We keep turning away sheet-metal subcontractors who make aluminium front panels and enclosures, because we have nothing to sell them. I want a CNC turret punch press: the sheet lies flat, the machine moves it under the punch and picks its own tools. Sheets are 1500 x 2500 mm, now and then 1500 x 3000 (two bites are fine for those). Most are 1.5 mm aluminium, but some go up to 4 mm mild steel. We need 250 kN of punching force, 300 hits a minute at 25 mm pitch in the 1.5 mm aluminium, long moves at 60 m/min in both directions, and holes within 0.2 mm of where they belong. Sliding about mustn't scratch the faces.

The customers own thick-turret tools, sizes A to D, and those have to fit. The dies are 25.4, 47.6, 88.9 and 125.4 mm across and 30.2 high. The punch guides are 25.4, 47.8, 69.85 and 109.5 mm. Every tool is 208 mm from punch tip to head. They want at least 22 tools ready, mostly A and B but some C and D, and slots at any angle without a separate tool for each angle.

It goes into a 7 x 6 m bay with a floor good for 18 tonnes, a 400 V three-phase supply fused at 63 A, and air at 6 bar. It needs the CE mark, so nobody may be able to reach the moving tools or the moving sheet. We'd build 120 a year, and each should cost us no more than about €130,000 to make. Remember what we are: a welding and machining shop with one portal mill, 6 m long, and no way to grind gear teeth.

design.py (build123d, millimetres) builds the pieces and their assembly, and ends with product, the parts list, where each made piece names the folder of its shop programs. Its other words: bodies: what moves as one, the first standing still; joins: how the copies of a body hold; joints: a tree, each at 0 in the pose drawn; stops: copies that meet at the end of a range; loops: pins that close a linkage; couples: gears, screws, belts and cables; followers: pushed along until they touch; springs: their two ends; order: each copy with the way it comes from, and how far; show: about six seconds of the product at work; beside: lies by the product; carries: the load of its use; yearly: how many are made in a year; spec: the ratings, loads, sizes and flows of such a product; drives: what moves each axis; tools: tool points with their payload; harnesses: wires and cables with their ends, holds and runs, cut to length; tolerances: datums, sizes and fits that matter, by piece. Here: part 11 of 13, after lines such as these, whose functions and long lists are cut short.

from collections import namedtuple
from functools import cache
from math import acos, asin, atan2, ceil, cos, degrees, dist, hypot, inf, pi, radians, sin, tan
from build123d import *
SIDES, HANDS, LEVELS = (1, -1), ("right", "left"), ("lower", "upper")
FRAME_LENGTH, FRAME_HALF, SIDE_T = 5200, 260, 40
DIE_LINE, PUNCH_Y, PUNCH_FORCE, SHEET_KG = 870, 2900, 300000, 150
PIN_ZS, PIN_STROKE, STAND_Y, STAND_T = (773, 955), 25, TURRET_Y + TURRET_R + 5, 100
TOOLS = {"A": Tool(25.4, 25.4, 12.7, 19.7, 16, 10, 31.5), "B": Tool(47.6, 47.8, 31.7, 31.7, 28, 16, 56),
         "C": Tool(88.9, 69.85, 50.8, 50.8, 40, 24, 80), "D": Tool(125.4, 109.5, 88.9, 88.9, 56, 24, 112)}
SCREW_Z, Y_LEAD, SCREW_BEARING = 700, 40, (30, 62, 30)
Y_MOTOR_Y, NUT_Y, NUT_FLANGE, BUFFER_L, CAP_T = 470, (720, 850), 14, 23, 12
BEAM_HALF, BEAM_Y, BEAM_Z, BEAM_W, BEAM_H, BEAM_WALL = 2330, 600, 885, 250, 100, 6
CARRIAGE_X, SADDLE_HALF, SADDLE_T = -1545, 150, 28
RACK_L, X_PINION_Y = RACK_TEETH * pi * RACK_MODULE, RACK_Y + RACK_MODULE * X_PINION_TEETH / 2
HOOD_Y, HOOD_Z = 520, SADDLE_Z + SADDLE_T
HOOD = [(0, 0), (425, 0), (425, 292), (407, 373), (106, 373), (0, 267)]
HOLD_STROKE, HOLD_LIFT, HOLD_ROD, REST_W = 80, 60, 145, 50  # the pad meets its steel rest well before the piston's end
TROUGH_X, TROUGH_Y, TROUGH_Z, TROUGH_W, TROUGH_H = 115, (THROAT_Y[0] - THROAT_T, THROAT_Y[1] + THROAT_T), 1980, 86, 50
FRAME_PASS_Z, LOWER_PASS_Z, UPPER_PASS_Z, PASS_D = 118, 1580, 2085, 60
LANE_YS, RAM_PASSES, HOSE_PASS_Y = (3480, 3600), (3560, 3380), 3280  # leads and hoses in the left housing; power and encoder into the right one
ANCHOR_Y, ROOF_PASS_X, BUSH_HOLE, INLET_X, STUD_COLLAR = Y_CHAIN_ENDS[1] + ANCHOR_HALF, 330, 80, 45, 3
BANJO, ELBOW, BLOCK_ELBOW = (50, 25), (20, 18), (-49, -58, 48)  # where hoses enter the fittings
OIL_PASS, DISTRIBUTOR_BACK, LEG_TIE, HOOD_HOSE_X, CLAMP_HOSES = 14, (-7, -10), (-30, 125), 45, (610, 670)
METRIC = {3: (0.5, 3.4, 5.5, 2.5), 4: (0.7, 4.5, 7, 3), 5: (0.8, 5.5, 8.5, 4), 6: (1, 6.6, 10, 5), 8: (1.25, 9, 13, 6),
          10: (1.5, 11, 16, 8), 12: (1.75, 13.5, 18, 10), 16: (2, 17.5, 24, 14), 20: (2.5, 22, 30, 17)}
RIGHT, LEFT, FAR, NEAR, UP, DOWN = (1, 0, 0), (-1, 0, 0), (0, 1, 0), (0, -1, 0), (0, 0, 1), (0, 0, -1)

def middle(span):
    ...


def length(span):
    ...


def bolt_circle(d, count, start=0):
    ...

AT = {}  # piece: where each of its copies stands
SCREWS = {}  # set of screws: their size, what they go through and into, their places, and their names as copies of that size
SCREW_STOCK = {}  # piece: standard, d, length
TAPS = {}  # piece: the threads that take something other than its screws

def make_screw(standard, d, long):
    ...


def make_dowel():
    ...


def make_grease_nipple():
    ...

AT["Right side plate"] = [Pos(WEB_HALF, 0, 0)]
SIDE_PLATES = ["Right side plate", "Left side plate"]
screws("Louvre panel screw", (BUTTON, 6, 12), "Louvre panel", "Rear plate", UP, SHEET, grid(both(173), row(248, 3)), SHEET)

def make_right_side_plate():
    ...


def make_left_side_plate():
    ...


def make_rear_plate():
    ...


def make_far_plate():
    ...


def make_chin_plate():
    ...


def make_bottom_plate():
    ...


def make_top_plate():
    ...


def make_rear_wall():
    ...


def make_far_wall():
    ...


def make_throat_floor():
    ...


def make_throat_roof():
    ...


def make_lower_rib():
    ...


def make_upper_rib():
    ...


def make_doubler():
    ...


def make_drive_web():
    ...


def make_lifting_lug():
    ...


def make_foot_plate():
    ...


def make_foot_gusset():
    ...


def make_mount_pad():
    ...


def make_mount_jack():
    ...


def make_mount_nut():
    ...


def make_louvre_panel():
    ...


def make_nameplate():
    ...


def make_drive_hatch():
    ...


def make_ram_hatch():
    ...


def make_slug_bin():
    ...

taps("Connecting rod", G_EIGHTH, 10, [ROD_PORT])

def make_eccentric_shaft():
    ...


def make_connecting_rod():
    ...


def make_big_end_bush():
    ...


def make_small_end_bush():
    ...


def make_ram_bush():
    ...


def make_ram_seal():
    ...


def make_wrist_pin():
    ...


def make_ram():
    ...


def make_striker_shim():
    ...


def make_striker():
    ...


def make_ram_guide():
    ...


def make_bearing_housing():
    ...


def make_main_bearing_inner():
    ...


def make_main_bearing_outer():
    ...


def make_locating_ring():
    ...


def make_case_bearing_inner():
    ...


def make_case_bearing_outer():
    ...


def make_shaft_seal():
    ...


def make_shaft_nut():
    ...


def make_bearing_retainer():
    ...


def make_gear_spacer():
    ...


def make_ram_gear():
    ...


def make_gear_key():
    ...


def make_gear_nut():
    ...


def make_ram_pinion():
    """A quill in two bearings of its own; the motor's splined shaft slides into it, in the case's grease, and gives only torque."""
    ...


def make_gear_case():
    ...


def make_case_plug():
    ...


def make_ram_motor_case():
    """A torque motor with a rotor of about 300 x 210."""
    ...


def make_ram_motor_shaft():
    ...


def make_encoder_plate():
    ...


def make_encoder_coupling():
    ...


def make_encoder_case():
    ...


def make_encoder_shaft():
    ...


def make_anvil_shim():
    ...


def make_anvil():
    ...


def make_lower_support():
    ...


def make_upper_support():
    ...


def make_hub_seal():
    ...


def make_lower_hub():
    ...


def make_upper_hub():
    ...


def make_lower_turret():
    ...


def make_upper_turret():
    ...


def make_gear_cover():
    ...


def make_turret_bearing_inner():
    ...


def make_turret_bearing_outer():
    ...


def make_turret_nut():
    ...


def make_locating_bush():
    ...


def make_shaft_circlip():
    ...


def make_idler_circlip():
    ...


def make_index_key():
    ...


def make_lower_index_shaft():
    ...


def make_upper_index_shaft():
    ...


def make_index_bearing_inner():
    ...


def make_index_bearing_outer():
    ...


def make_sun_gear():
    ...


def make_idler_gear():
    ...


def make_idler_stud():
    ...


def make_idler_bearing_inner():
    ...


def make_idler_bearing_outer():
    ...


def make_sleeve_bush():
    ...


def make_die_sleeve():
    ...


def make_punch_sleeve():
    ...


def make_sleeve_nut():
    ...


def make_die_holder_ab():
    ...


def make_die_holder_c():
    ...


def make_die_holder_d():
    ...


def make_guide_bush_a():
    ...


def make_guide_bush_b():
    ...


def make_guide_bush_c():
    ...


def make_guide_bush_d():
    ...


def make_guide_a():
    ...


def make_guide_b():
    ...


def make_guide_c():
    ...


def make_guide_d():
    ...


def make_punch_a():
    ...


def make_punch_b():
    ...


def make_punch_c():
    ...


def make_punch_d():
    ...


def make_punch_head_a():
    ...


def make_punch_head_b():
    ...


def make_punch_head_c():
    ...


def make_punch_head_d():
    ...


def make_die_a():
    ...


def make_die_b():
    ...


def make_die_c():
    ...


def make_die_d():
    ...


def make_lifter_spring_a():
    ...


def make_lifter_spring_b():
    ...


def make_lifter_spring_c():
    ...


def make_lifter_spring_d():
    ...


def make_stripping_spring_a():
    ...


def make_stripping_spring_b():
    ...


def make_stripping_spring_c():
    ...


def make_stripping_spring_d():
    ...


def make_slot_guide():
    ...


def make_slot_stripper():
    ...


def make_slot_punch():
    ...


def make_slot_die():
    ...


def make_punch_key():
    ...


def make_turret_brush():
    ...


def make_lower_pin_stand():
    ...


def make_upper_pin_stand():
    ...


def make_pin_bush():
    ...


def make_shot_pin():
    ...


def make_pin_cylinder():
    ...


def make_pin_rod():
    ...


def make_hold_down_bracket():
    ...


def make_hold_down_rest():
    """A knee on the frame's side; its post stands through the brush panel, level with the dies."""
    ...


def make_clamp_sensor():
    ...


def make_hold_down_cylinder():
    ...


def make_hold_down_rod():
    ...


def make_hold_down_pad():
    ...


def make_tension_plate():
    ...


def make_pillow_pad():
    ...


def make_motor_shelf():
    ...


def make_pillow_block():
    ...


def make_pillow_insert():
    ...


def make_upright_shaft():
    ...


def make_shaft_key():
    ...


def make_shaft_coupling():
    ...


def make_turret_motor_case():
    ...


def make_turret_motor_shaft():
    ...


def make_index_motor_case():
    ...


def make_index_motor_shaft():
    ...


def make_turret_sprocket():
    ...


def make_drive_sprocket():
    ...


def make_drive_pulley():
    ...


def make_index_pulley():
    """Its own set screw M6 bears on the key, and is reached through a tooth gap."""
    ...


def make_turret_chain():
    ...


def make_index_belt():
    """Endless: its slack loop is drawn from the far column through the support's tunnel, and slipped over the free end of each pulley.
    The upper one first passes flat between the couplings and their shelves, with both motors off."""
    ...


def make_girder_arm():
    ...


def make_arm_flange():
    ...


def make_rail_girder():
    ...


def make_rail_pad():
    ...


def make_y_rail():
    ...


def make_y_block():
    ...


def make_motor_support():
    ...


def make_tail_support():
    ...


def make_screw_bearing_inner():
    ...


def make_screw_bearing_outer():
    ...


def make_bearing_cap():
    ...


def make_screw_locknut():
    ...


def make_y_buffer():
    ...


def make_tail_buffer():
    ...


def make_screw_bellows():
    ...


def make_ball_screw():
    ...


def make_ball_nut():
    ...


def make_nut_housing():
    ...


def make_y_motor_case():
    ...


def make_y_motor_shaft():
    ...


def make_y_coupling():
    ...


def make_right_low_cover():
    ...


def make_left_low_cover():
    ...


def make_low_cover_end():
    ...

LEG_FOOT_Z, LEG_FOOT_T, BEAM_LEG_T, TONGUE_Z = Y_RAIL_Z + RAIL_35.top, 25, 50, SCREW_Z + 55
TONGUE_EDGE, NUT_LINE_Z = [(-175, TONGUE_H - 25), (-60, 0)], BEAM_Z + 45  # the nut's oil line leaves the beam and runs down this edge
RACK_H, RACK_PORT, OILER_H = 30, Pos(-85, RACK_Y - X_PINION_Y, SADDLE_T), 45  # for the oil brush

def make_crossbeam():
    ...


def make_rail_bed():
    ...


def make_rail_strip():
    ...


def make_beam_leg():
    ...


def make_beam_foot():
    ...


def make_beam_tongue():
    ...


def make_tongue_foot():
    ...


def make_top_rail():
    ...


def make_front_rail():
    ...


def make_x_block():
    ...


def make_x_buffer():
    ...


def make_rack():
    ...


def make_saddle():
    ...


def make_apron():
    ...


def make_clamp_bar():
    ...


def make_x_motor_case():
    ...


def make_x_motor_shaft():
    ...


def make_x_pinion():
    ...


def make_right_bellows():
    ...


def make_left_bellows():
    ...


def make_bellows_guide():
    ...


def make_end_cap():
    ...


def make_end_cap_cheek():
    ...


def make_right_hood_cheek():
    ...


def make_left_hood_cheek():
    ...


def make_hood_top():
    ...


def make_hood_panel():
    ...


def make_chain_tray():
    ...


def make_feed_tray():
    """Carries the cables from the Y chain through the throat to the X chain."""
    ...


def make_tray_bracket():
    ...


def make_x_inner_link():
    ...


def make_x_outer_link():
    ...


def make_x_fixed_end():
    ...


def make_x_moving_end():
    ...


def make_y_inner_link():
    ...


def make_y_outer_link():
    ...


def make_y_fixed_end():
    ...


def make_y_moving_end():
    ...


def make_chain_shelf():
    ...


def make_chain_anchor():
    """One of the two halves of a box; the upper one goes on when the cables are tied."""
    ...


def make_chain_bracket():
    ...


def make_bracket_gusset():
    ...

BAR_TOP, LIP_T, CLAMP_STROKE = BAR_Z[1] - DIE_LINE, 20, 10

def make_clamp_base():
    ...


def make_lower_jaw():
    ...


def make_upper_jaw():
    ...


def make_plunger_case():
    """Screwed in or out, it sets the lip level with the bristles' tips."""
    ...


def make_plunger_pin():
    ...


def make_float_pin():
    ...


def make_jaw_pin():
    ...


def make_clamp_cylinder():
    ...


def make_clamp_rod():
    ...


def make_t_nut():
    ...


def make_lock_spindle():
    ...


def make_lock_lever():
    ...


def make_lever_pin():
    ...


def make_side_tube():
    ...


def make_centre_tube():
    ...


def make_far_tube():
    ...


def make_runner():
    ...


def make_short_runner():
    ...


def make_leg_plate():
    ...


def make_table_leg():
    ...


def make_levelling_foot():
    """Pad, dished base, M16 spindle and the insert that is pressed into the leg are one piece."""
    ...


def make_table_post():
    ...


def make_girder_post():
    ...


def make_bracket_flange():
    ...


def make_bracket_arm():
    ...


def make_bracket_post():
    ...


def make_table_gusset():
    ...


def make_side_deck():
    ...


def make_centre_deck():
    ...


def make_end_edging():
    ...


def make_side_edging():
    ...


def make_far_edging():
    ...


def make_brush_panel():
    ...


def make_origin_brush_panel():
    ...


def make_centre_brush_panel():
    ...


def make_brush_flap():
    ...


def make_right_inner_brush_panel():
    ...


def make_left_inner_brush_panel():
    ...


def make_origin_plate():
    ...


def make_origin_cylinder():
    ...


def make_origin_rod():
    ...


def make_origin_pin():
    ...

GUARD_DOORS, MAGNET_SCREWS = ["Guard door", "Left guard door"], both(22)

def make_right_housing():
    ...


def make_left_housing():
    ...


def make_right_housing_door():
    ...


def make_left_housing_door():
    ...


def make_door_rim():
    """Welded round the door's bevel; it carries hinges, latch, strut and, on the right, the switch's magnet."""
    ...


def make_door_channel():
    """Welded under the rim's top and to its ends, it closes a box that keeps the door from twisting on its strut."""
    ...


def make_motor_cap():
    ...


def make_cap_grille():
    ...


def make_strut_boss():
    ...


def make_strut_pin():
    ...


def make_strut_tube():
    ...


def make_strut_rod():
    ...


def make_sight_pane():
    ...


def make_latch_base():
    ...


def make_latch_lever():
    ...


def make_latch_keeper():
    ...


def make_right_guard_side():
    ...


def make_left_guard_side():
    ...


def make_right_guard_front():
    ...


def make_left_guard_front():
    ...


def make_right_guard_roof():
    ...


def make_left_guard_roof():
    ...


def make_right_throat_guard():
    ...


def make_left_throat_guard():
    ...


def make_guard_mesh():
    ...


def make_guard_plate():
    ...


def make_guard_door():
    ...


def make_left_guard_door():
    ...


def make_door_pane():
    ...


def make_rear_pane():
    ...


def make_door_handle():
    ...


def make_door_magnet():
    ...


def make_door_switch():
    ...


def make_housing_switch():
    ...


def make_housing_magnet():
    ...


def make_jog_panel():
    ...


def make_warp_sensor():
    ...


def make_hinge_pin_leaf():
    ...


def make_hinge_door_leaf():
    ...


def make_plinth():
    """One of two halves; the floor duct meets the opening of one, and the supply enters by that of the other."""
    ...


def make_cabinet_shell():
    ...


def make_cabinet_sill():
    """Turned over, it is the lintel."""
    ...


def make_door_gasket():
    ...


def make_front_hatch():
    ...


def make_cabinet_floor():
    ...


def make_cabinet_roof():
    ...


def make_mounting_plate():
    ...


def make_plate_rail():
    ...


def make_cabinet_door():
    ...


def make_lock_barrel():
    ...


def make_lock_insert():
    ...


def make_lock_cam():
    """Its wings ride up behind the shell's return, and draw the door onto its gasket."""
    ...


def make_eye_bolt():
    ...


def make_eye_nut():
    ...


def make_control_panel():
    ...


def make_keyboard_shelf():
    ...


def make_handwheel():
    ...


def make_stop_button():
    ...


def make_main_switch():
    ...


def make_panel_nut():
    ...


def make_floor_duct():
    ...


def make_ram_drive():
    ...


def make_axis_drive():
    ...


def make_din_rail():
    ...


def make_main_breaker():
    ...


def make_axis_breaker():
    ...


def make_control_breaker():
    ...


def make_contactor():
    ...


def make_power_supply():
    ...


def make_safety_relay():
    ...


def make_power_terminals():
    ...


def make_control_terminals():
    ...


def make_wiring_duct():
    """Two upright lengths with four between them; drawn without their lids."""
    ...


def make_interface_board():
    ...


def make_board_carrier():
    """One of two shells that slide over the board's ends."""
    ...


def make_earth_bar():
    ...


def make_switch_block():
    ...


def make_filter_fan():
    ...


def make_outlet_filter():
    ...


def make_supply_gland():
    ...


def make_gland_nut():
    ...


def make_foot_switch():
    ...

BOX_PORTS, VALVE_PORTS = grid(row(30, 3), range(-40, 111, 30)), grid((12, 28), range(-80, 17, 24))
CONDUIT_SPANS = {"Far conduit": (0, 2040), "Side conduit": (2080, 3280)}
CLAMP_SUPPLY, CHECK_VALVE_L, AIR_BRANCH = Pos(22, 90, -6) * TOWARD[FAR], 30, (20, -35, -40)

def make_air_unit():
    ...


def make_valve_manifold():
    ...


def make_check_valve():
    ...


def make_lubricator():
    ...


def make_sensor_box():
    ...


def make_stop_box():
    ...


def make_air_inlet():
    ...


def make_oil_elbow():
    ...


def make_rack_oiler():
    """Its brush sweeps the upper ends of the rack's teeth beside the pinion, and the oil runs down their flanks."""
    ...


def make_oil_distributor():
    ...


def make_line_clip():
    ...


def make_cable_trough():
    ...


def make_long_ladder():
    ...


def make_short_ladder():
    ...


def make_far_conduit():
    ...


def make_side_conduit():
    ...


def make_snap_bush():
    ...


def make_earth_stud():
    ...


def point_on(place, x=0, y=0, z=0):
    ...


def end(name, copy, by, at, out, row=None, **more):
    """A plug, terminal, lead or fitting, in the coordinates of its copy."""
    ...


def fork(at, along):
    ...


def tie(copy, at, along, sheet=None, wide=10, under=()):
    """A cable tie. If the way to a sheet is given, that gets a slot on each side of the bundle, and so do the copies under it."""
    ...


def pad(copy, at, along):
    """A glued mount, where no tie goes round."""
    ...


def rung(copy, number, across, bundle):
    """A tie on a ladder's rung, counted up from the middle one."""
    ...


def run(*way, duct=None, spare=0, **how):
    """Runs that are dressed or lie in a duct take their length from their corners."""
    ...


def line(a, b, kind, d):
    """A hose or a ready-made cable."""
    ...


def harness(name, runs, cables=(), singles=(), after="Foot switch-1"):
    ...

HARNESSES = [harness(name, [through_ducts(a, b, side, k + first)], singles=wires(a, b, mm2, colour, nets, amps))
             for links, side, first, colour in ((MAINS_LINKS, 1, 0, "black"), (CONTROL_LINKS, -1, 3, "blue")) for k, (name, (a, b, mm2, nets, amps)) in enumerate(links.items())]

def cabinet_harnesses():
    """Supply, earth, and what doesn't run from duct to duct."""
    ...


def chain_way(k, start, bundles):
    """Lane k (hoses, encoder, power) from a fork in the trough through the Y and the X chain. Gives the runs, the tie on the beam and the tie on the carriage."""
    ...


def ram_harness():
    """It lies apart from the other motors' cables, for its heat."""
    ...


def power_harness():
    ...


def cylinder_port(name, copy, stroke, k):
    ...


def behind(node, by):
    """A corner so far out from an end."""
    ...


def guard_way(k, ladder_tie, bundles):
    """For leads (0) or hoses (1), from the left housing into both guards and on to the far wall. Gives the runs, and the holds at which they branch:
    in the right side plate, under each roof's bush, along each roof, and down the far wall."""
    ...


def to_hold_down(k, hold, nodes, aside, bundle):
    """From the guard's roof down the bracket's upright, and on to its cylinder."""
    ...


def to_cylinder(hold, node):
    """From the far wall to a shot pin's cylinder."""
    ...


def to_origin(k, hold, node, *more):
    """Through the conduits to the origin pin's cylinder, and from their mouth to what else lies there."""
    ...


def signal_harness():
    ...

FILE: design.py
def hose_harnesses():
    wide, narrow, oil, fine = ("PU hose 8x5", 8), ("black PU hose 6x4", 6), ("white PA hose 6x4", 6), ("white PA hose 4x2.5", 4)

    def fitting(name, copy, at, out):
        return end(name, copy, "fitting", at, out)

    def single(name, a, corners, b, kind):
        return harness(name, [run(a, *corners, b)], [line(a, b, *kind)])

    def elbow(name, number):
        return fitting(name, f"Oil elbow-{number}", (ELBOW[0], 0, ELBOW[1]), RIGHT)

    # Shot pins, hold-downs and origin pin
    pins = [[cylinder_port(f"{level} pin {port}", f"Pin cylinder-{k + 1}", PIN_STROKE, n) for n, port in enumerate(("out", "in"))] for k, level in enumerate(LEVELS)]
    holds = [[cylinder_port(f"{hand} hold-down {port}", f"Hold-down cylinder-{k + 1}", HOLD_STROKE, n) for n, port in enumerate(("up", "down"))] for k, hand in enumerate(HANDS)]
    origin, guide, guide_feed = cylinder_port("origin pin", "Origin cylinder-1", PIN_STROKE, 1), elbow("ram guide", 2), fitting("lubricator", "Lubricator-1", (80, -70, 40), NEAR)
    valves = [fitting(f"valve port {k + 1}", "Valve manifold-1", (*spot, -50), DOWN) for k, spot in enumerate(sorted(VALVE_PORTS, key=lambda spot: spot[1])[:9])]
    wall = [rung("Short ladder-1", number, 6 - length(LANE_YS) / 2, 28) for number in (1, -2)]
    runs, _, _, roofs, down = guard_way(1, wall[1], (16, 20))
    runs += [*(run(valve, behind(valve, 35), (*wall[0]["at"][:2], 2020), wall[0]) for valve in valves), run(*wall, cover="ties"),
             *(one for k in (0, 1) for one in to_hold_down(k, roofs[k][1], holds[k], 20, 16)),
             *(to_cylinder(hold, node) for hold, nodes in zip(down[::-1], pins) for node in nodes), *to_origin(1, down[1], origin),
             run(guide_feed, behind(guide_feed, 60), (-345, 3280, 1760), (*wall[1]["at"][:2], 1760), wall[1]), run(roofs[1][1], (-420, 2930, 1440), (-380, 2930, 1320), (-200, 3000, 1305), behind(guide, 80), guide)]
    turret = harness("Turret hoses", runs, [*(line(a, b, *wide) for a, b in zip(valves, sum(pins + holds, []))), line(valves[8], origin, *narrow), line(guide_feed, guide, *oil)])

    # Clamps, and oil for rod, beam and rack
    sources = [fitting(f"clamp valve {k + 1}", "Valve manifold-1", (x, 90, -28), FAR) for k, x in enumerate((14, 28))] + [
        fitting(f"oil outlet {k + 1}", "Lubricator-1", (60, y, 95), UP) for k, y in enumerate((-30, -55, -5))]
    clamps = [cylinder_port(f"clamp {k + 1}", f"Clamp cylinder-{k + 1}", CLAMP_STROKE, 0) for k in (0, 1)]
    rod, distributor = elbow("rod", 1), fitting("distributor", "Oil distributor-1", (-16, -8, 7), LEFT)
    rack = fitting("rack", "Rack oiler-1", (0, 0, OILER_H), UP)
    entry, x = fork((10 - FRAME_HALF, HOSE_PASS_Y, UPPER_PASS_Z), RIGHT), TROUGH_X - 20
    split, side = fork((x, ANCHOR_Y + 170, TROUGH_Z + 11), NEAR), tie("Cable trough-2", (TROUGH_X - TROUGH_W / 2 - 4, PUNCH_Y, TROUGH_Z + 28), NEAR, RIGHT)
    runs, beam, carriage = chain_way(0, split, (9, 7.5, 7.5, 7.5))
    hood_y = HOOD_Y + HOOD[1][0]
    inside = fork((CARRIAGE_X - 105, X_PINION_Y, HOOD_Z + 25), FAR)
    for clamp, s, long in zip(clamps, SIDES, CLAMP_HOSES):  # an arch gives each clamp its reach along the bar
        arch = tie("Hood top-1", (CARRIAGE_X + s * (HOOD_HOSE_X + 35), hood_y + 4, HOOD_Z + 62), (s * 0.6, 0, 0.8), NEAR)
        runs.append(run(inside, (inside["at"][0], hood_y - 90, HOOD_Z + 25), (CARRIAGE_X + s * (HOOD_HOSE_X - 15), hood_y - 70, HOOD_Z + 20), (CARRIAGE_X + s * HOOD_HOSE_X, hood_y + 8, HOOD_Z + 20), arch))
        runs.append({"via": [arch, long, [middle((arch["at"][0], clamp["at"][0])), hood_y + 80, HOOD_Z + 150], clamp]})
    runs += [*(run(node, (-330, HOSE_PASS_Y + 30, node["at"][2]), (-330, HOSE_PASS_Y, UPPER_PASS_Z), entry) for node in sources[:2]),
             *(run(node, (-350, node["at"][1], UPPER_PASS_Z), (-350, HOSE_PASS_Y, UPPER_PASS_Z), entry) for node in sources[2:]),
             run(entry, (x, HOSE_PASS_Y, TROUGH_Z + 70), (x, 3100, TROUGH_Z + 11), split, duct="Cable trough-1"),
             run(entry, (side["at"][0], HOSE_PASS_Y + 20, TROUGH_Z + 60), (side["at"][0], HOSE_PASS_Y - 130, TROUGH_Z + 40), side, (side["at"][0], PUNCH_Y - 200, side["at"][2]), behind(rod, 180), rod),
             run(beam, (beam["at"][0], *distributor["at"][1:]), distributor, spare=6), run(carriage, (inside["at"][0], *carriage["at"][1:]), inside),
             run(carriage, (rack["at"][0], *carriage["at"][1:]), (*rack["at"][:2], carriage["at"][2]), rack)]
    feed = harness("Clamp hoses and oil feed", runs, [line(a, b, *kind) for a, b, kind in zip(sources, [*clamps, rod, distributor, rack], (narrow, narrow, oil, oil, fine))])

    # Y blocks: along the beam's face to the right leg, inside the beam to the left one
    legs, inward = [], [(DISTRIBUTOR_BACK[0] + u, 10, DISTRIBUTOR_BACK[1] + v) for u, v in bolt_circle(6, 3, 180)]
    for k, (hand, s) in enumerate(zip(HANDS, SIDES)):
        blocks = [fitting(f"block {n}", f"Y block-{2 * k + n}", BLOCK_ELBOW, UP) | {"after": "@beam"} for n in (1, 2)]
        leg = pad(f"Beam leg-{k + 1}", point_on(AT["Beam leg"][k], s * (BEAM_LEG_T / 2 + 5), *LEG_TIE), DOWN)
        if s > 0:
            outlets = [fitting(f"outlet {n + 1}", "Oil distributor-1", (16, -6, z), RIGHT) for n, z in enumerate((6, -2))]
            clip = {"by": "Line clip-1", **fork(point_on(AT["Line clip"][0], y=-5.5), RIGHT)}
            runs = [*(run(outlet, clip) for outlet in outlets), run(clip, (leg["at"][0] + 5, BEAM_Y - 8, clip["at"][2]), (leg["at"][0] + 5, BEAM_Y - 8, BEAM_Z - 20), leg)]
        else:
            outlets = [fitting(f"outlet {n + 1}", "Oil distributor-1", spot, FAR) for n, spot in enumerate(inward[1:])]
            runs = [run(outlet, behind(outlet, 40 + 5 * n), (leg["at"][0] + 80, BEAM_Y + 50 + 5 * n, BEAM_Z + 35), (*leg["at"][:2], BEAM_Z + 35), leg) for n, outlet in enumerate(outlets)]
        runs += [run(leg, (*leg["at"][:2], leg["at"][2] - 50), behind(block_, 80), block_) for block_ in blocks]
        legs.append(harness(f"Oil to the {hand} Y blocks", runs, [line(a, b, *fine) for a, b in zip(outlets, blocks)], after=("Line clip-1", "Earth stud-2")[k]))

    # Ball nut: inside the beam to its middle, and down the tongue's edge through the slot between the tables
    outlet, nut = fitting("outlet", "Oil distributor-1", inward[0], FAR), elbow("ball nut", 3) | {"after": "@beam"}
    top, foot = (Vector(point_on(AT["Beam tongue"][0], 0, *corner)) for corner in TONGUE_EDGE)
    slope = (foot - top).normalized()
    edge = [pad("Beam tongue-1", [round(v, 1) for v in spot + slope.cross(Vector(RIGHT)) * 3], [round(v, 3) for v in slope]) for spot in (top + slope * 15, foot - slope * 50)]
    level, before, aside = TONGUE_Z + 16, NUT_Y[0] - 3, nut["at"][0]
    legs.append(harness("Oil to the ball nut", [
        run(outlet, behind(outlet, 25), (0, BEAM_Y + 35, NUT_LINE_Z), (0, BEAM_Y - 25, NUT_LINE_Z), (0, BEAM_Y - 25, BEAM_Z - 3), *edge,
            (0, before, level), pad("Tongue foot-1", (aside / 2, before, level), RIGHT), (aside, before, level), (aside, before, SCREW_Z), nut)], [line(outlet, nut, *fine)], after="Earth stud-2"))

    branch, check = fitting("branch", "Air unit-1", AIR_BRANCH, DOWN), fitting("check valve", "Check valve-1", (0, 0, CHECK_VALVE_L), UP)
    drop = Vector(behind(branch, 40))
    unit, manifold = fitting("air unit", "Air unit-1", (40, -92, 0), NEAR), fitting("manifold", "Valve manifold-1", (22, 90, 20), FAR)
    return [single("Air inlet", fitting("inlet", "Air inlet-1", (0, 0, -28), DOWN), [], fitting("air unit", "Air unit-1", (INLET_X, 92, 0), FAR), ("PU hose 12x8", 12)),
            single("Air to the valves", unit, [behind(unit, 150), behind(manifold, 150)], manifold, ("PU hose 12x8", 12)),
            single("Air to the clamps' valve", branch, [drop, drop + Vector(0, 180, 0), behind(check, 90)], check, narrow), turret, feed, *legs]

HARNESSES += [*cabinet_harnesses(), ram_harness(), power_harness(), signal_harness(), *hose_harnesses()]


# ---------------------------------------------------------------- Assembly
def copies(piece, shape):
    return [place * shape for place in AT[piece]]


def screw_copies(screw):
    return copies(screw, make_screw(*SCREW_STOCK[screw]))


if __name__ == "__main__":
    assembly = Compound(children=[
        *copies("Right side plate", make_right_side_plate()),  # Right side plate
        *copies("Left side plate", make_left_side_plate()),  # Left side plate
        *copies("Rear plate", make_rear_plate()),  # Rear plate
        *copies("Far plate", make_far_plate()),  # Far plate
        *copies("Chin plate", make_chin_plate()),  # Chin plate
        *copies("Bottom plate", make_bottom_plate()),  # Bottom plate
        *copies("Top plate", make_top_plate()),  # Top plate
        *copies("Rear wall", make_rear_wall()),  # Rear wall
        *copies("Far wall", make_far_wall()),  # Far wall
        *copies("Throat floor", make_throat_floor()),  # Throat floor
        *copies("Throat roof", make_throat_roof()),  # Throat roof
        *copies("Lower rib", make_lower_rib()),  # Lower rib
        *copies("Upper rib", make_upper_rib()),  # Upper rib
        *copies("Doubler", make_doubler()),  # Doubler
        *copies("Drive web", make_drive_web()),  # Drive web
        *copies("Lifting lug", make_lifting_lug()),  # Lifting lug
        *copies("Foot plate", make_foot_plate()),  # Foot plate
        *copies("Foot gusset", make_foot_gusset()),  # Foot gusset
        *copies("Mount pad", make_mount_pad()),  # Mount pad
        *copies("Mount jack", make_mount_jack()),  # Mount jack
        *copies("Mount nut", make_mount_nut()),  # Mount nut
        *copies("Louvre panel", make_louvre_panel()),  # Louvre panel
        *copies("Nameplate", make_nameplate()),  # Nameplate
        *copies("Drive hatch", make_drive_hatch()),  # Drive hatch
        *copies("Ram hatch", make_ram_hatch()),  # Ram hatch
        *copies("Slug bin", make_slug_bin()),  # Slug bin
        *copies("Eccentric shaft", make_eccentric_shaft()),  # Eccentric shaft
        *copies("Connecting rod", make_connecting_rod()),  # Connecting rod
        *copies("Big end bush", make_big_end_bush()),  # Big end bush
        *copies("Small end bush", make_small_end_bush()),  # Small end bush
        *copies("Wrist pin", make_wrist_pin()),  # Wrist pin
        *copies("Ram", make_ram()),  # Ram
        *copies("Striker", make_striker()),  # Striker
        *copies("Ram guide", make_ram_guide()),  # Ram guide
        *copies("Ram bush", make_ram_bush()),  # Ram bush
        *copies("Ram seal", make_ram_seal()),  # Ram seal
        *copies("Bearing housing", make_bearing_housing()),  # Bearing housing
        *copies("Main bearing inner", make_main_bearing_inner()),  # Main bearing inner
        *copies("Main bearing outer", make_main_bearing_outer()),  # Main bearing outer
        *copies("Locating ring", make_locating_ring()),  # Locating ring
        *copies("Bearing retainer", make_bearing_retainer()),  # Bearing retainer
        *copies("Shaft seal", make_shaft_seal()),  # Shaft seal
        *copies("Shaft nut", make_shaft_nut()),  # Shaft nut
        *copies("Grease nipple", make_grease_nipple()),  # Grease nipple
        *copies("Gear spacer", make_gear_spacer()),  # Gear spacer
        *copies("Ram gear", make_ram_gear()),  # Ram gear
        *copies("Gear key", make_gear_key()),  # Gear key
        *copies("Gear nut", make_gear_nut()),  # Gear nut
        *copies("Ram pinion", make_ram_pinion()),  # Ram pinion
        *copies("Case bearing inner", make_case_bearing_inner()),  # Case bearing inner
        *copies("Case bearing outer", make_case_bearing_outer()),  # Case bearing outer
        *copies("Gear case", make_gear_case()),  # Gear case
        *copies("Case plug", make_case_plug()),  # Case plug
        *copies("Ram motor case", make_ram_motor_case()),  # Ram motor case
        *copies("Ram motor shaft", make_ram_motor_shaft()),  # Ram motor shaft
        *copies("Encoder plate", make_encoder_plate()),  # Encoder plate
        *copies("Encoder case", make_encoder_case()),  # Encoder case
        *copies("Encoder shaft", make_encoder_shaft()),  # Encoder shaft
        *copies("Encoder coupling", make_encoder_coupling()),  # Encoder coupling
        *copies("Anvil", make_anvil()),  # Anvil
        *copies("Striker shim", make_striker_shim()),  # Striker shim
        *copies("Anvil shim", make_anvil_shim()),  # Anvil shim
        *copies("Lower support", make_lower_support()),  # Lower support
        *copies("Upper support", make_upper_support()),  # Upper support
        *copies("Lower hub", make_lower_hub()),  # Lower hub
        *copies("Upper hub", make_upper_hub()),  # Upper hub
        *copies("Hub seal", make_hub_seal()),  # Hub seal
        *copies("Dowel", make_dowel()),  # Dowel
        *copies("Lower turret", make_lower_turret()),  # Lower turret
        *copies("Upper turret", make_upper_turret()),  # Upper turret
        *copies("Gear cover", make_gear_cover()),  # Gear cover
        *copies("Turret bearing inner", make_turret_bearing_inner()),  # Turret bearing inner
        *copies("Turret bearing outer", make_turret_bearing_outer()),  # Turret bearing outer
        *copies("Turret nut", make_turret_nut()),  # Turret nut
        *copies("Turret sprocket", make_turret_sprocket()),  # Turret sprocket
        *copies("Locating bush", make_locating_bush()),  # Locating bush
        *copies("Lower index shaft", make_lower_index_shaft()),  # Lower index shaft
        *copies("Upper index shaft", make_upper_index_shaft()),  # Upper index shaft
        *copies("Index bearing inner", make_index_bearing_inner()),  # Index bearing inner
        *copies("Index bearing outer", make_index_bearing_outer()),  # Index bearing outer
        *copies("Sun gear", make_sun_gear()),  # Sun gear
        *copies("Index key", make_index_key()),  # Index key
        *copies("Idler stud", make_idler_stud()),  # Idler stud
        *copies("Idler gear", make_idler_gear()),  # Idler gear
        *copies("Idler circlip", make_idler_circlip()),  # Idler circlip
        *copies("Shaft circlip", make_shaft_circlip()),  # Shaft circlip
        *copies("Idler bearing inner", make_idler_bearing_inner()),  # Idler bearing inner
        *copies("Idler bearing outer", make_idler_bearing_outer()),  # Idler bearing outer
        *copies("Sleeve bush", make_sleeve_bush()),  # Sleeve bush
        *copies("Die sleeve", make_die_sleeve()),  # Die sleeve
        *copies("Punch sleeve", make_punch_sleeve()),  # Punch sleeve
        *copies("Sleeve nut", make_sleeve_nut()),  # Sleeve nut
        *copies("Turret brush", make_turret_brush()),  # Turret brush
        *copies("Guide bush A", make_guide_bush_a()),  # Guide bush A
        *copies("Guide A", make_guide_a()),  # Guide A
        *copies("Punch A", make_punch_a()),  # Punch A
        *copies("Die A", make_die_a()),  # Die A
        *copies("Lifter spring A", make_lifter_spring_a()),  # Lifter spring A
        *copies("Stripping spring A", make_stripping_spring_a()),  # Stripping spring A
        *copies("Punch head A", make_punch_head_a()),  # Punch head A
        *copies("Guide bush B", make_guide_bush_b()),  # Guide bush B
        *copies("Guide B", make_guide_b()),  # Guide B
        *copies("Punch B", make_punch_b()),  # Punch B
        *copies("Die B", make_die_b()),  # Die B
        *copies("Lifter spring B", make_lifter_spring_b()),  # Lifter spring B
        *copies("Stripping spring B", make_stripping_spring_b()),  # Stripping spring B
        *copies("Punch head B", make_punch_head_b()),  # Punch head B
        *copies("Guide bush C", make_guide_bush_c()),  # Guide bush C
        *copies("Guide C", make_guide_c()),  # Guide C
        *copies("Punch C", make_punch_c()),  # Punch C
        *copies("Die C", make_die_c()),  # Die C
        *copies("Lifter spring C", make_lifter_spring_c()),  # Lifter spring C
        *copies("Stripping spring C", make_stripping_spring_c()),  # Stripping spring C
        *copies("Punch head C", make_punch_head_c()),  # Punch head C
        *copies("Guide bush D", make_guide_bush_d()),  # Guide bush D
        *copies("Guide D", make_guide_d()),  # Guide D
        *copies("Punch D", make_punch_d()),  # Punch D
        *copies("Die D", make_die_d()),  # Die D
        *copies("Lifter spring D", make_lifter_spring_d()),  # Lifter spring D
        *copies("Stripping spring D", make_stripping_spring_d()),  # Stripping spring D
        *copies("Punch head D", make_punch_head_d()),  # Punch head D
        *copies("Slot guide", make_slot_guide()),  # Slot guide
        *copies("Slot stripper", make_slot_stripper()),  # Slot stripper
        *copies("Slot punch", make_slot_punch()),  # Slot punch
        *copies("Slot die", make_slot_die()),  # Slot die
        *copies("Punch key", make_punch_key()),  # Punch key
        *copies("Die holder AB", make_die_holder_ab()),  # Die holder AB
        *copies("Die holder C", make_die_holder_c()),  # Die holder C
        *copies("Die holder D", make_die_holder_d()),  # Die holder D
        *copies("Lower pin stand", make_lower_pin_stand()),  # Lower pin stand
        *copies("Upper pin stand", make_upper_pin_stand()),  # Upper pin stand
        *copies("Pin cylinder", make_pin_cylinder()),  # Pin cylinder
        *copies("Pin rod", make_pin_rod()),  # Pin rod
        *copies("Shot pin", make_shot_pin()),  # Shot pin
        *copies("Pin bush", make_pin_bush()),  # Pin bush
        *copies("Hold-down bracket", make_hold_down_bracket()),  # Hold-down bracket
        *copies("Hold-down cylinder", make_hold_down_cylinder()),  # Hold-down cylinder
        *copies("Hold-down rod", make_hold_down_rod()),  # Hold-down rod
        *copies("Hold-down pad", make_hold_down_pad()),  # Hold-down pad
        *copies("Hold-down rest", make_hold_down_rest()),  # Hold-down rest
        *copies("Clamp sensor", make_clamp_sensor()),  # Clamp sensor
        *copies("Tension plate", make_tension_plate()),  # Tension plate
        *copies("Pillow pad", make_pillow_pad()),  # Pillow pad
        *copies("Motor shelf", make_motor_shelf()),  # Motor shelf
        *copies("Pillow block", make_pillow_block()),  # Pillow block
        *copies("Pillow insert", make_pillow_insert()),  # Pillow insert
        *copies("Upright shaft", make_upright_shaft()),  # Upright shaft
        *copies("Shaft coupling", make_shaft_coupling()),  # Shaft coupling
        *copies("Turret motor case", make_turret_motor_case()),  # Turret motor case
        *copies("Index motor case", make_index_motor_case()),  # Index motor case
        *copies("Turret motor shaft", make_turret_motor_shaft()),  # Turret motor shaft
        *copies("Index motor shaft", make_index_motor_shaft()),  # Index motor shaft
        *copies("Drive sprocket", make_drive_sprocket()),  # Drive sprocket
        *copies("Index pulley", make_index_pulley()),  # Index pulley
        *copies("Drive pulley", make_drive_pulley()),  # Drive pulley
        *copies("Shaft key", make_shaft_key()),  # Shaft key
        *copies("Turret chain", make_turret_chain()),  # Turret chain
        *copies("Index belt", make_index_belt()),  # Index belt
        *copies("Girder arm", make_girder_arm()),  # Girder arm
        *copies("Rail girder", make_rail_girder()),  # Rail girder
        *copies("Rail pad", make_rail_pad()),  # Rail pad
        *copies("Y rail", make_y_rail()),  # Y rail
        *copies("Y block", make_y_block()),  # Y block
        *copies("Motor support", make_motor_support()),  # Motor support
        *copies("Tail support", make_tail_support()),  # Tail support
        *copies("Screw bearing inner", make_screw_bearing_inner()),  # Screw bearing inner
        *copies("Screw bearing outer", make_screw_bearing_outer()),  # Screw bearing outer
        *copies("Bearing cap", make_bearing_cap()),  # Bearing cap
        *copies("Screw locknut", make_screw_locknut()),  # Screw locknut
        *copies("Y buffer", make_y_buffer()),  # Y buffer
        *copies("Tail buffer", make_tail_buffer()),  # Tail buffer
        *copies("Screw bellows", make_screw_bellows()),  # Screw bellows
        *copies("Ball screw", make_ball_screw()),  # Ball screw
        *copies("Ball nut", make_ball_nut()),  # Ball nut
        *copies("Nut housing", make_nut_housing()),  # Nut housing
        *copies("Y motor case", make_y_motor_case()),  # Y motor case
        *copies("Y motor shaft", make_y_motor_shaft()),  # Y motor shaft
        *copies("Y coupling", make_y_coupling()),  # Y coupling
        *copies("Right low cover", make_right_low_cover()),  # Right low cover
        *copies("Left low cover", make_left_low_cover()),  # Left low cover
        *copies("Low cover end", make_low_cover_end()),  # Low cover end
        *copies("Arm flange", make_arm_flange()),  # Arm flange
        *copies("Crossbeam", make_crossbeam()),  # Crossbeam
        *copies("Rail bed", make_rail_bed()),  # Rail bed
        *copies("Rail strip", make_rail_strip()),  # Rail strip
        *copies("Beam leg", make_beam_leg()),  # Beam leg
        *copies("Beam foot", make_beam_foot()),  # Beam foot
        *copies("Beam tongue", make_beam_tongue()),  # Beam tongue
        *copies("Tongue foot", make_tongue_foot()),  # Tongue foot
        *copies("Top rail", make_top_rail()),  # Top rail
        *copies("Front rail", make_front_rail()),  # Front rail
        *copies("X block", make_x_block()),  # X block
        *copies("X buffer", make_x_buffer()),  # X buffer
        *copies("Rack", make_rack()),  # Rack
        *copies("Saddle", make_saddle()),  # Saddle
        *copies("Apron", make_apron()),  # Apron
        *copies("Clamp bar", make_clamp_bar()),  # Clamp bar
        *copies("X motor case", make_x_motor_case()),  # X motor case
        *copies("X motor shaft", make_x_motor_shaft()),  # X motor shaft
        *copies("X pinion", make_x_pinion()),  # X pinion
        *copies("Right bellows", make_right_bellows()),  # Right bellows
        *copies("Left bellows", make_left_bellows()),  # Left bellows
        *copies("Bellows guide", make_bellows_guide()),  # Bellows guide
        *copies("End cap", make_end_cap()),  # End cap
        *copies("End cap cheek", make_end_cap_cheek()),  # End cap cheek
        *copies("Hood top", make_hood_top()),  # Hood top
        *copies("Hood panel", make_hood_panel()),  # Hood panel
        *copies("Right hood cheek", make_right_hood_cheek()),  # Right hood cheek
        *copies("Left hood cheek", make_left_hood_cheek()),  # Left hood cheek
        *copies("Chain tray", make_chain_tray()),  # Chain tray
        *copies("Tray bracket", make_tray_bracket()),  # Tray bracket
        *copies("X fixed end", make_x_fixed_end()),  # X fixed end
        *copies("X inner link", make_x_inner_link()),  # X inner link
        *copies("X outer link", make_x_outer_link()),  # X outer link
        *copies("X moving end", make_x_moving_end()),  # X moving end
        *copies("Y fixed end", make_y_fixed_end()),  # Y fixed end
        *copies("Y inner link", make_y_inner_link()),  # Y inner link
        *copies("Y outer link", make_y_outer_link()),  # Y outer link
        *copies("Y moving end", make_y_moving_end()),  # Y moving end
        *copies("Chain shelf", make_chain_shelf()),  # Chain shelf
        *copies("Chain anchor", make_chain_anchor()),  # Chain anchor
        *copies("Chain bracket", make_chain_bracket()),  # Chain bracket
        *copies("Bracket gusset", make_bracket_gusset()),  # Bracket gusset
        *copies("Clamp base", make_clamp_base()),  # Clamp base
        *copies("Lower jaw", make_lower_jaw()),  # Lower jaw
        *copies("Upper jaw", make_upper_jaw()),  # Upper jaw
        *copies("Float pin", make_float_pin()),  # Float pin
        *copies("Plunger case", make_plunger_case()),  # Plunger case
        *copies("Plunger pin", make_plunger_pin()),  # Plunger pin
        *copies("Jaw pin", make_jaw_pin()),  # Jaw pin
        *copies("Clamp cylinder", make_clamp_cylinder()),  # Clamp cylinder
        *copies("Clamp rod", make_clamp_rod()),  # Clamp rod
        *copies("T-nut", make_t_nut()),  # T-nut
        *copies("Lock spindle", make_lock_spindle()),  # Lock spindle
        *copies("Lock lever", make_lock_lever()),  # Lock lever
        *copies("Lever pin", make_lever_pin()),  # Lever pin
        *copies("Side tube", make_side_tube()),  # Side tube
        *copies("Centre tube", make_centre_tube()),  # Centre tube
        *copies("Far tube", make_far_tube()),  # Far tube
        *copies("Runner", make_runner()),  # Runner
        *copies("Short runner", make_short_runner()),  # Short runner
        *copies("Leg plate", make_leg_plate()),  # Leg plate
        *copies("Table leg", make_table_leg()),  # Table leg
        *copies("Levelling foot", make_levelling_foot()),  # Levelling foot
        *copies("Table post", make_table_post()),  # Table post
        *copies("Girder post", make_girder_post()),  # Girder post
        *copies("Bracket flange", make_bracket_flange()),  # Bracket flange
        *copies("Bracket arm", make_bracket_arm()),  # Bracket arm
        *copies("Bracket post", make_bracket_post()),  # Bracket post
        *copies("Table gusset", make_table_gusset()),  # Table gusset
        *copies("Side deck", make_side_deck()),  # Side deck
        *copies("Centre deck", make_centre_deck()),  # Centre deck
        *copies("End edging", make_end_edging()),  # End edging
        *copies("Side edging", make_side_edging()),  # Side edging
        *copies("Far edging", make_far_edging()),  # Far edging
        *copies("Brush panel", make_brush_panel()),  # Brush panel
        *copies("Origin brush panel", make_origin_brush_panel()),  # Origin brush panel
        *copies("Centre brush panel", make_centre_brush_panel()),  # Centre brush panel
        *copies("Right inner brush panel", make_right_inner_brush_panel()),  # Right inner brush panel
        *copies("Left inner brush panel", make_left_inner_brush_panel()),  # Left inner brush panel
        *copies("Brush flap", make_brush_flap()),  # Brush flap
        *copies("Origin plate", make_origin_plate()),  # Origin plate
        *copies("Origin cylinder", make_origin_cylinder()),  # Origin cylinder
        *copies("Origin rod", make_origin_rod()),  # Origin rod
        *copies("Origin pin", make_origin_pin()),  # Origin pin
        *copies("Right housing", make_right_housing()),  # Right housing
        *copies("Left housing", make_left_housing()),  # Left housing
        *copies("Right housing door", make_right_housing_door()),  # Right housing door
        *copies("Left housing door", make_left_housing_door()),  # Left housing door
        *copies("Door rim", make_door_rim()),  # Door rim
        *copies("Door channel", make_door_channel()),  # Door channel
        *copies("Motor cap", make_motor_cap()),  # Motor cap
        *copies("Cap grille", make_cap_grille()),  # Cap grille
        *copies("Sight pane", make_sight_pane()),  # Sight pane
        *copies("Latch base", make_latch_base()),  # Latch base
        *copies("Latch lever", make_latch_lever()),  # Latch lever
        *copies("Latch keeper", make_latch_keeper()),  # Latch keeper
        *copies("Strut boss", make_strut_boss()),  # Strut boss
        *copies("Strut pin", make_strut_pin()),  # Strut pin
        *copies("Strut tube", make_strut_tube()),  # Strut tube
        *copies("Strut rod", make_strut_rod()),  # Strut rod
        *copies("Right guard side", make_right_guard_side()),  # Right guard side
        *copies("Left guard side", make_left_guard_side()),  # Left guard side
        *copies("Right guard front", make_right_guard_front()),  # Right guard front
        *copies("Left guard front", make_left_guard_front()),  # Left guard front
        *copies("Right guard roof", make_right_guard_roof()),  # Right guard roof
        *copies("Left guard roof", make_left_guard_roof()),  # Left guard roof
        *copies("Right throat guard", make_right_throat_guard()),  # Right throat guard
        *copies("Left throat guard", make_left_throat_guard()),  # Left throat guard
        *copies("Guard mesh", make_guard_mesh()),  # Guard mesh
        *copies("Guard plate", make_guard_plate()),  # Guard plate
        *copies("Guard door", make_guard_door()),  # Guard door
        *copies("Left guard door", make_left_guard_door()),  # Left guard door
        *copies("Door pane", make_door_pane()),  # Door pane
        *copies("Door handle", make_door_handle()),  # Door handle
        *copies("Door magnet", make_door_magnet()),  # Door magnet
        *copies("Door switch", make_door_switch()),  # Door switch
        *copies("Rear pane", make_rear_pane()),  # Rear pane
        *copies("Jog panel", make_jog_panel()),  # Jog panel
        *copies("Warp sensor", make_warp_sensor()),  # Warp sensor
        *copies("Plinth", make_plinth()),  # Plinth
        *copies("Cabinet shell", make_cabinet_shell()),  # Cabinet shell
        *copies("Cabinet sill", make_cabinet_sill()),  # Cabinet sill
        *copies("Front hatch", make_front_hatch()),  # Front hatch
        *copies("Cabinet floor", make_cabinet_floor()),  # Cabinet floor
        *copies("Cabinet roof", make_cabinet_roof()),  # Cabinet roof
        *copies("Mounting plate", make_mounting_plate()),  # Mounting plate
        *copies("Plate rail", make_plate_rail()),  # Plate rail
        *copies("Cabinet door", make_cabinet_door()),  # Cabinet door
        *copies("Door gasket", make_door_gasket()),  # Door gasket
        *copies("Lock barrel", make_lock_barrel()),  # Lock barrel
        *copies("Lock insert", make_lock_insert()),  # Lock insert
        *copies("Lock cam", make_lock_cam()),  # Lock cam
        *copies("Eye bolt", make_eye_bolt()),  # Eye bolt
        *copies("Eye nut", make_eye_nut()),  # Eye nut
        *copies("Control panel", make_control_panel()),  # Control panel
        *copies("Keyboard shelf", make_keyboard_shelf()),  # Keyboard shelf
        *copies("Handwheel", make_handwheel()),  # Handwheel
        *copies("Stop button", make_stop_button()),  # Stop button
        *copies("Stop box", make_stop_box()),  # Stop box
        *copies("Main switch", make_main_switch()),  # Main switch
        *copies("Panel nut", make_panel_nut()),  # Panel nut
        *copies("Ram drive", make_ram_drive()),  # Ram drive
        *copies("Axis drive", make_axis_drive()),  # Axis drive
        *copies("Floor duct", make_floor_duct()),  # Floor duct
        *copies("Hinge pin leaf", make_hinge_pin_leaf()),  # Hinge pin leaf
        *copies("Hinge door leaf", make_hinge_door_leaf()),  # Hinge door leaf
        *copies("Air unit", make_air_unit()),  # Air unit
        *copies("Valve manifold", make_valve_manifold()),  # Valve manifold
        *copies("Lubricator", make_lubricator()),  # Lubricator
        *copies("Sensor box", make_sensor_box()),  # Sensor box
        *copies("Air inlet", make_air_inlet()),  # Air inlet
        *copies("Oil elbow", make_oil_elbow()),  # Oil elbow
        *copies("Rack oiler", make_rack_oiler()),  # Rack oiler
        *copies("Check valve", make_check_valve()),  # Check valve
        *copies("Oil distributor", make_oil_distributor()),  # Oil distributor
        *copies("Line clip", make_line_clip()),  # Line clip
        *copies("Cable trough", make_cable_trough()),  # Cable trough
        *copies("Long ladder", make_long_ladder()),  # Long ladder
        *copies("Short ladder", make_short_ladder()),  # Short ladder
        *copies("Feed tray", make_feed_tray()),  # Feed tray
        *copies("Far conduit", make_far_conduit()),  # Far conduit
        *copies("Side conduit", make_side_conduit()),  # Side conduit
        *copies("Snap bush", make_snap_bush()),  # Snap bush
        *copies("Earth stud", make_earth_stud()),  # Earth stud
        *copies("Housing switch", make_housing_switch()),  # Housing switch
        *copies("Housing magnet", make_housing_magnet()),  # Housing magnet
        *copies("DIN rail", make_din_rail()),  # DIN rail
        *copies("Wiring duct", make_wiring_duct()),  # Wiring duct
        *copies("Main breaker", make_main_breaker()),  # Main breaker
        *copies("Axis breaker", make_axis_breaker()),  # Axis breaker
        *copies("Control breaker", make_control_breaker()),  # Control breaker
        *copies("Contactor", make_contactor()),  # Contactor
        *copies("Power supply", make_power_supply()),  # Power supply
        *copies("Safety relay", make_safety_relay()),  # Safety relay
        *copies("Power terminals", make_power_terminals()),  # Power terminals
        *copies("Control terminals", make_control_terminals()),  # Control terminals
        *copies("Interface board", make_interface_board()),  # Interface board
        *copies("Board carrier", make_board_carrier()),  # Board carrier
        *copies("Earth bar", make_earth_bar()),  # Earth bar
        *copies("Switch block", make_switch_block()),  # Switch block
        *copies("Filter fan", make_filter_fan()),  # Filter fan
        *copies("Outlet filter", make_outlet_filter()),  # Outlet filter
        *copies("Supply gland", make_supply_gland()),  # Supply gland
        *copies("Gland nut", make_gland_nut()),  # Gland nut
        *copies("Foot switch", make_foot_switch()),  # Foot switch
        *screw_copies("Cap screw M4x10"),  # Cap screw M4x10
        *screw_copies("Cap screw M5x10"),  # Cap screw M5x10
        *screw_copies("Cap screw M5x20"),  # Cap screw M5x20
        *screw_copies("Cap screw M6x10"),  # Cap screw M6x10
        *screw_copies("Cap screw M6x12"),  # Cap screw M6x12
        *screw_copies("Cap screw M6x16"),  # Cap screw M6x16
        *screw_copies("Cap screw M6x20"),  # Cap screw M6x20
        *screw_copies("Cap screw M6x45"),  # Cap screw M6x45
        *screw_copies("Cap screw M6x65"),  # Cap screw M6x65
        *screw_copies("Cap screw M6x80"),  # Cap screw M6x80
        *screw_copies("Cap screw M6x140"),  # Cap screw M6x140
        *screw_copies("Cap screw M8x16"),  # Cap screw M8x16
        *screw_copies("Cap screw M8x25"),  # Cap screw M8x25
        *screw_copies("Cap screw M8x30"),  # Cap screw M8x30
        *screw_copies("Cap screw M8x35"),  # Cap screw M8x35
        *screw_copies("Cap screw M10x30"),  # Cap screw M10x30
        *screw_copies("Cap screw M10x35"),  # Cap screw M10x35
        *screw_copies("Cap screw M10x90"),  # Cap screw M10x90
        *screw_copies("Cap screw M12x40"),  # Cap screw M12x40
        *screw_copies("Cap screw M16x40"),  # Cap screw M16x40
        *screw_copies("Hex screw M16x90"),  # Hex screw M16x90
        *screw_copies("Cap screw M16x50"),  # Cap screw M16x50
        *screw_copies("Cap screw M16x55"),  # Cap screw M16x55
        *screw_copies("Cap screw M16x60"),  # Cap screw M16x60
        *screw_copies("Cap screw M16x65"),  # Cap screw M16x65
        *screw_copies("Cap screw M20x55"),  # Cap screw M20x55
        *screw_copies("Button screw M4x8"),  # Button screw M4x8
        *screw_copies("Button screw M5x12"),  # Button screw M5x12
        *screw_copies("Button screw M6x12"),  # Button screw M6x12
        *screw_copies("Set screw M6x8"),  # Set screw M6x8
        *screw_copies("Set screw M8x12"),  # Set screw M8x12
        *screw_copies("Countersunk screw M4x12"),  # Countersunk screw M4x12
        *screw_copies("Countersunk screw M5x10"),  # Countersunk screw M5x10
        *screw_copies("Fitted screw M10x56"),  # Fitted screw M10x56
    ])


# ---------------------------------------------------------------- Product
WHITE, DARK, RED, YELLOW = "#e9eaec paint", "#3a3d45 paint", "#b0233a paint", "#d9a514 paint"
BRIGHT, BLACK, ZINC, STAINLESS, ALU, PLASTIC, GREY = "steel", "blackened steel", "zinc steel", "stainless steel", "aluminium", "black plastic", "#d0d2d0 plastic"
S235, S355, DC01, INOX, C45 = "mild steel S235", "structural steel S355", "steel DC01", "stainless steel 304", "steel C45"
CRMO, CASE, IRON, DUCTILE, BRONZE, D2 = "alloy steel 42CrMo4", "case-hardening steel 20MnCr5", "cast iron GJL-300", "ductile iron GJS-600", "bronze CuSn12", "tool steel D2"


def made(material, finish, *pieces):
    return {piece: {"folder": piece.lower().replace(" ", "_").replace("-", "_"), "material": material, "finish": finish} for piece in pieces}


def bought(name, finish, grams, material=None):
    """A unit, with the mass of each of its pieces."""
    return {piece: {"bought": name, "finish": finish, "grams": g, **({"material": material} if material else {})} for piece, g in grams.items()}


def sized(*kinds):
    return [f"{kind} {size}" for kind in kinds for size in TOOLS]


def handed(*parts):
    return [f"{hand} {part}" for part in parts for hand in ("Right", "Left")]


def thread(d, pitch, start, end, male=False):
    return {"male": male, "d": d, "pitch": pitch, "from": list(start), "to": list(end)}


def nearest(place, piece):
    return min(range(len(AT[piece])), key=lambda k: (AT[piece][k].position - place.position).length)


def tapped_holes(piece):
    """The threads of a bought piece, in its own coordinates."""
    return [thread(s.d, METRIC[s.d][0], *([round(v, 2) for v in (AT[piece][0].inverse() * place * Pos(0, 0, -z)).position] for z in (s.grip, s.length + 2 * METRIC[s.d][0])))
            for s in SCREWS.values() if piece in s.into for place in s.places if nearest(place, piece) == 0] + [
        thread(tap.d, tap.pitch, point_on(tap.place), point_on(tap.place, z=-tap.depth)) for tap in TAPS.get(piece, [])]


FRAME_WEBS = ["Rear wall", "Far wall", "Throat floor", "Throat roof", "Lower rib", "Upper rib", "Bottom plate", "Top plate", "Chin plate", "Rear plate", "Far plate"]
BEAM_PLATES = ["Rail bed", "Rail strip", "Beam leg", "Beam tongue", "Beam foot", "Tongue foot"]
TABLE_TUBES = ["Side tube", "Centre tube", "Far tube"]
PIECES = {
    **made(S235, WHITE, *SIDE_PLATES, *FRAME_WEBS, "Doubler", "Drive web", "Lifting lug"),
    **made(S235, DARK, "Chin plate", "Bottom plate", "Throat floor", "Lower rib", "Foot plate", "Foot gusset", "Girder arm", "Arm flange", "Rail girder", "Rail pad",
           "Crossbeam", *BEAM_PLATES, *TABLE_TUBES, "Runner", "Short runner", "Leg plate", "Table leg", "Table post", "Girder post",
           "Bracket flange", "Bracket arm", "Bracket post", "Table gusset", "Origin plate", "Tension plate", "Pillow pad", "Motor shelf", "Lower pin stand", "Upper pin stand", "Hold-down bracket", "Hold-down rest"),
    **made(S235, BRIGHT, "Rail bed", "Rail strip", "Rail pad", "Anvil shim", "Striker shim"),
    **made(INOX, STAINLESS, "Bellows guide"),
    **made(DC01, WHITE, "Louvre panel", "Drive hatch", "Ram hatch", "Low cover end", "End cap", "End cap cheek", "Hood top", "Hood panel", "Chain tray", "Feed tray", "Tray bracket", "Chain anchor", "Chain shelf",
           "Door rim", "Door channel", "Guard mesh", *GUARD_DOORS, "Cabinet shell", "Cabinet floor", "Cabinet roof", "Cabinet door", "Cabinet sill", "Front hatch",
           *handed("low cover", "hood cheek", "housing", "housing door", "guard side", "guard front", "guard roof")),
    **made(S235, WHITE, "Chain bracket", "Bracket gusset", "Plate rail", "Strut boss", "Cable trough", "Long ladder", "Short ladder"),
    **made(S235, DARK, *CONDUIT_SPANS),
    **made("FR4", "green plastic", "Interface board"),
    **made(DC01, RED, "Motor cap", "Cap grille"),
    **made(DC01, DARK, "Slug bin", "Plinth", "Floor duct", *handed("throat guard")),
    **made("galvanised steel DX51D", ZINC, "Mounting plate", "Encoder plate"),
    **made(INOX, STAINLESS, "Side deck", "Centre deck", "End edging", "Side edging", "Far edging", "Guard plate", "Gear cover"),
    **made("aluminium 5052-H32", "#4a4f56 paint", "Nameplate"),
    **made("aluminium 7075-T6", "black anodised aluminium", "Saddle", "Apron", "Clamp bar"),

    **made("acrylic", "#3d434c plastic", "Sight pane"),
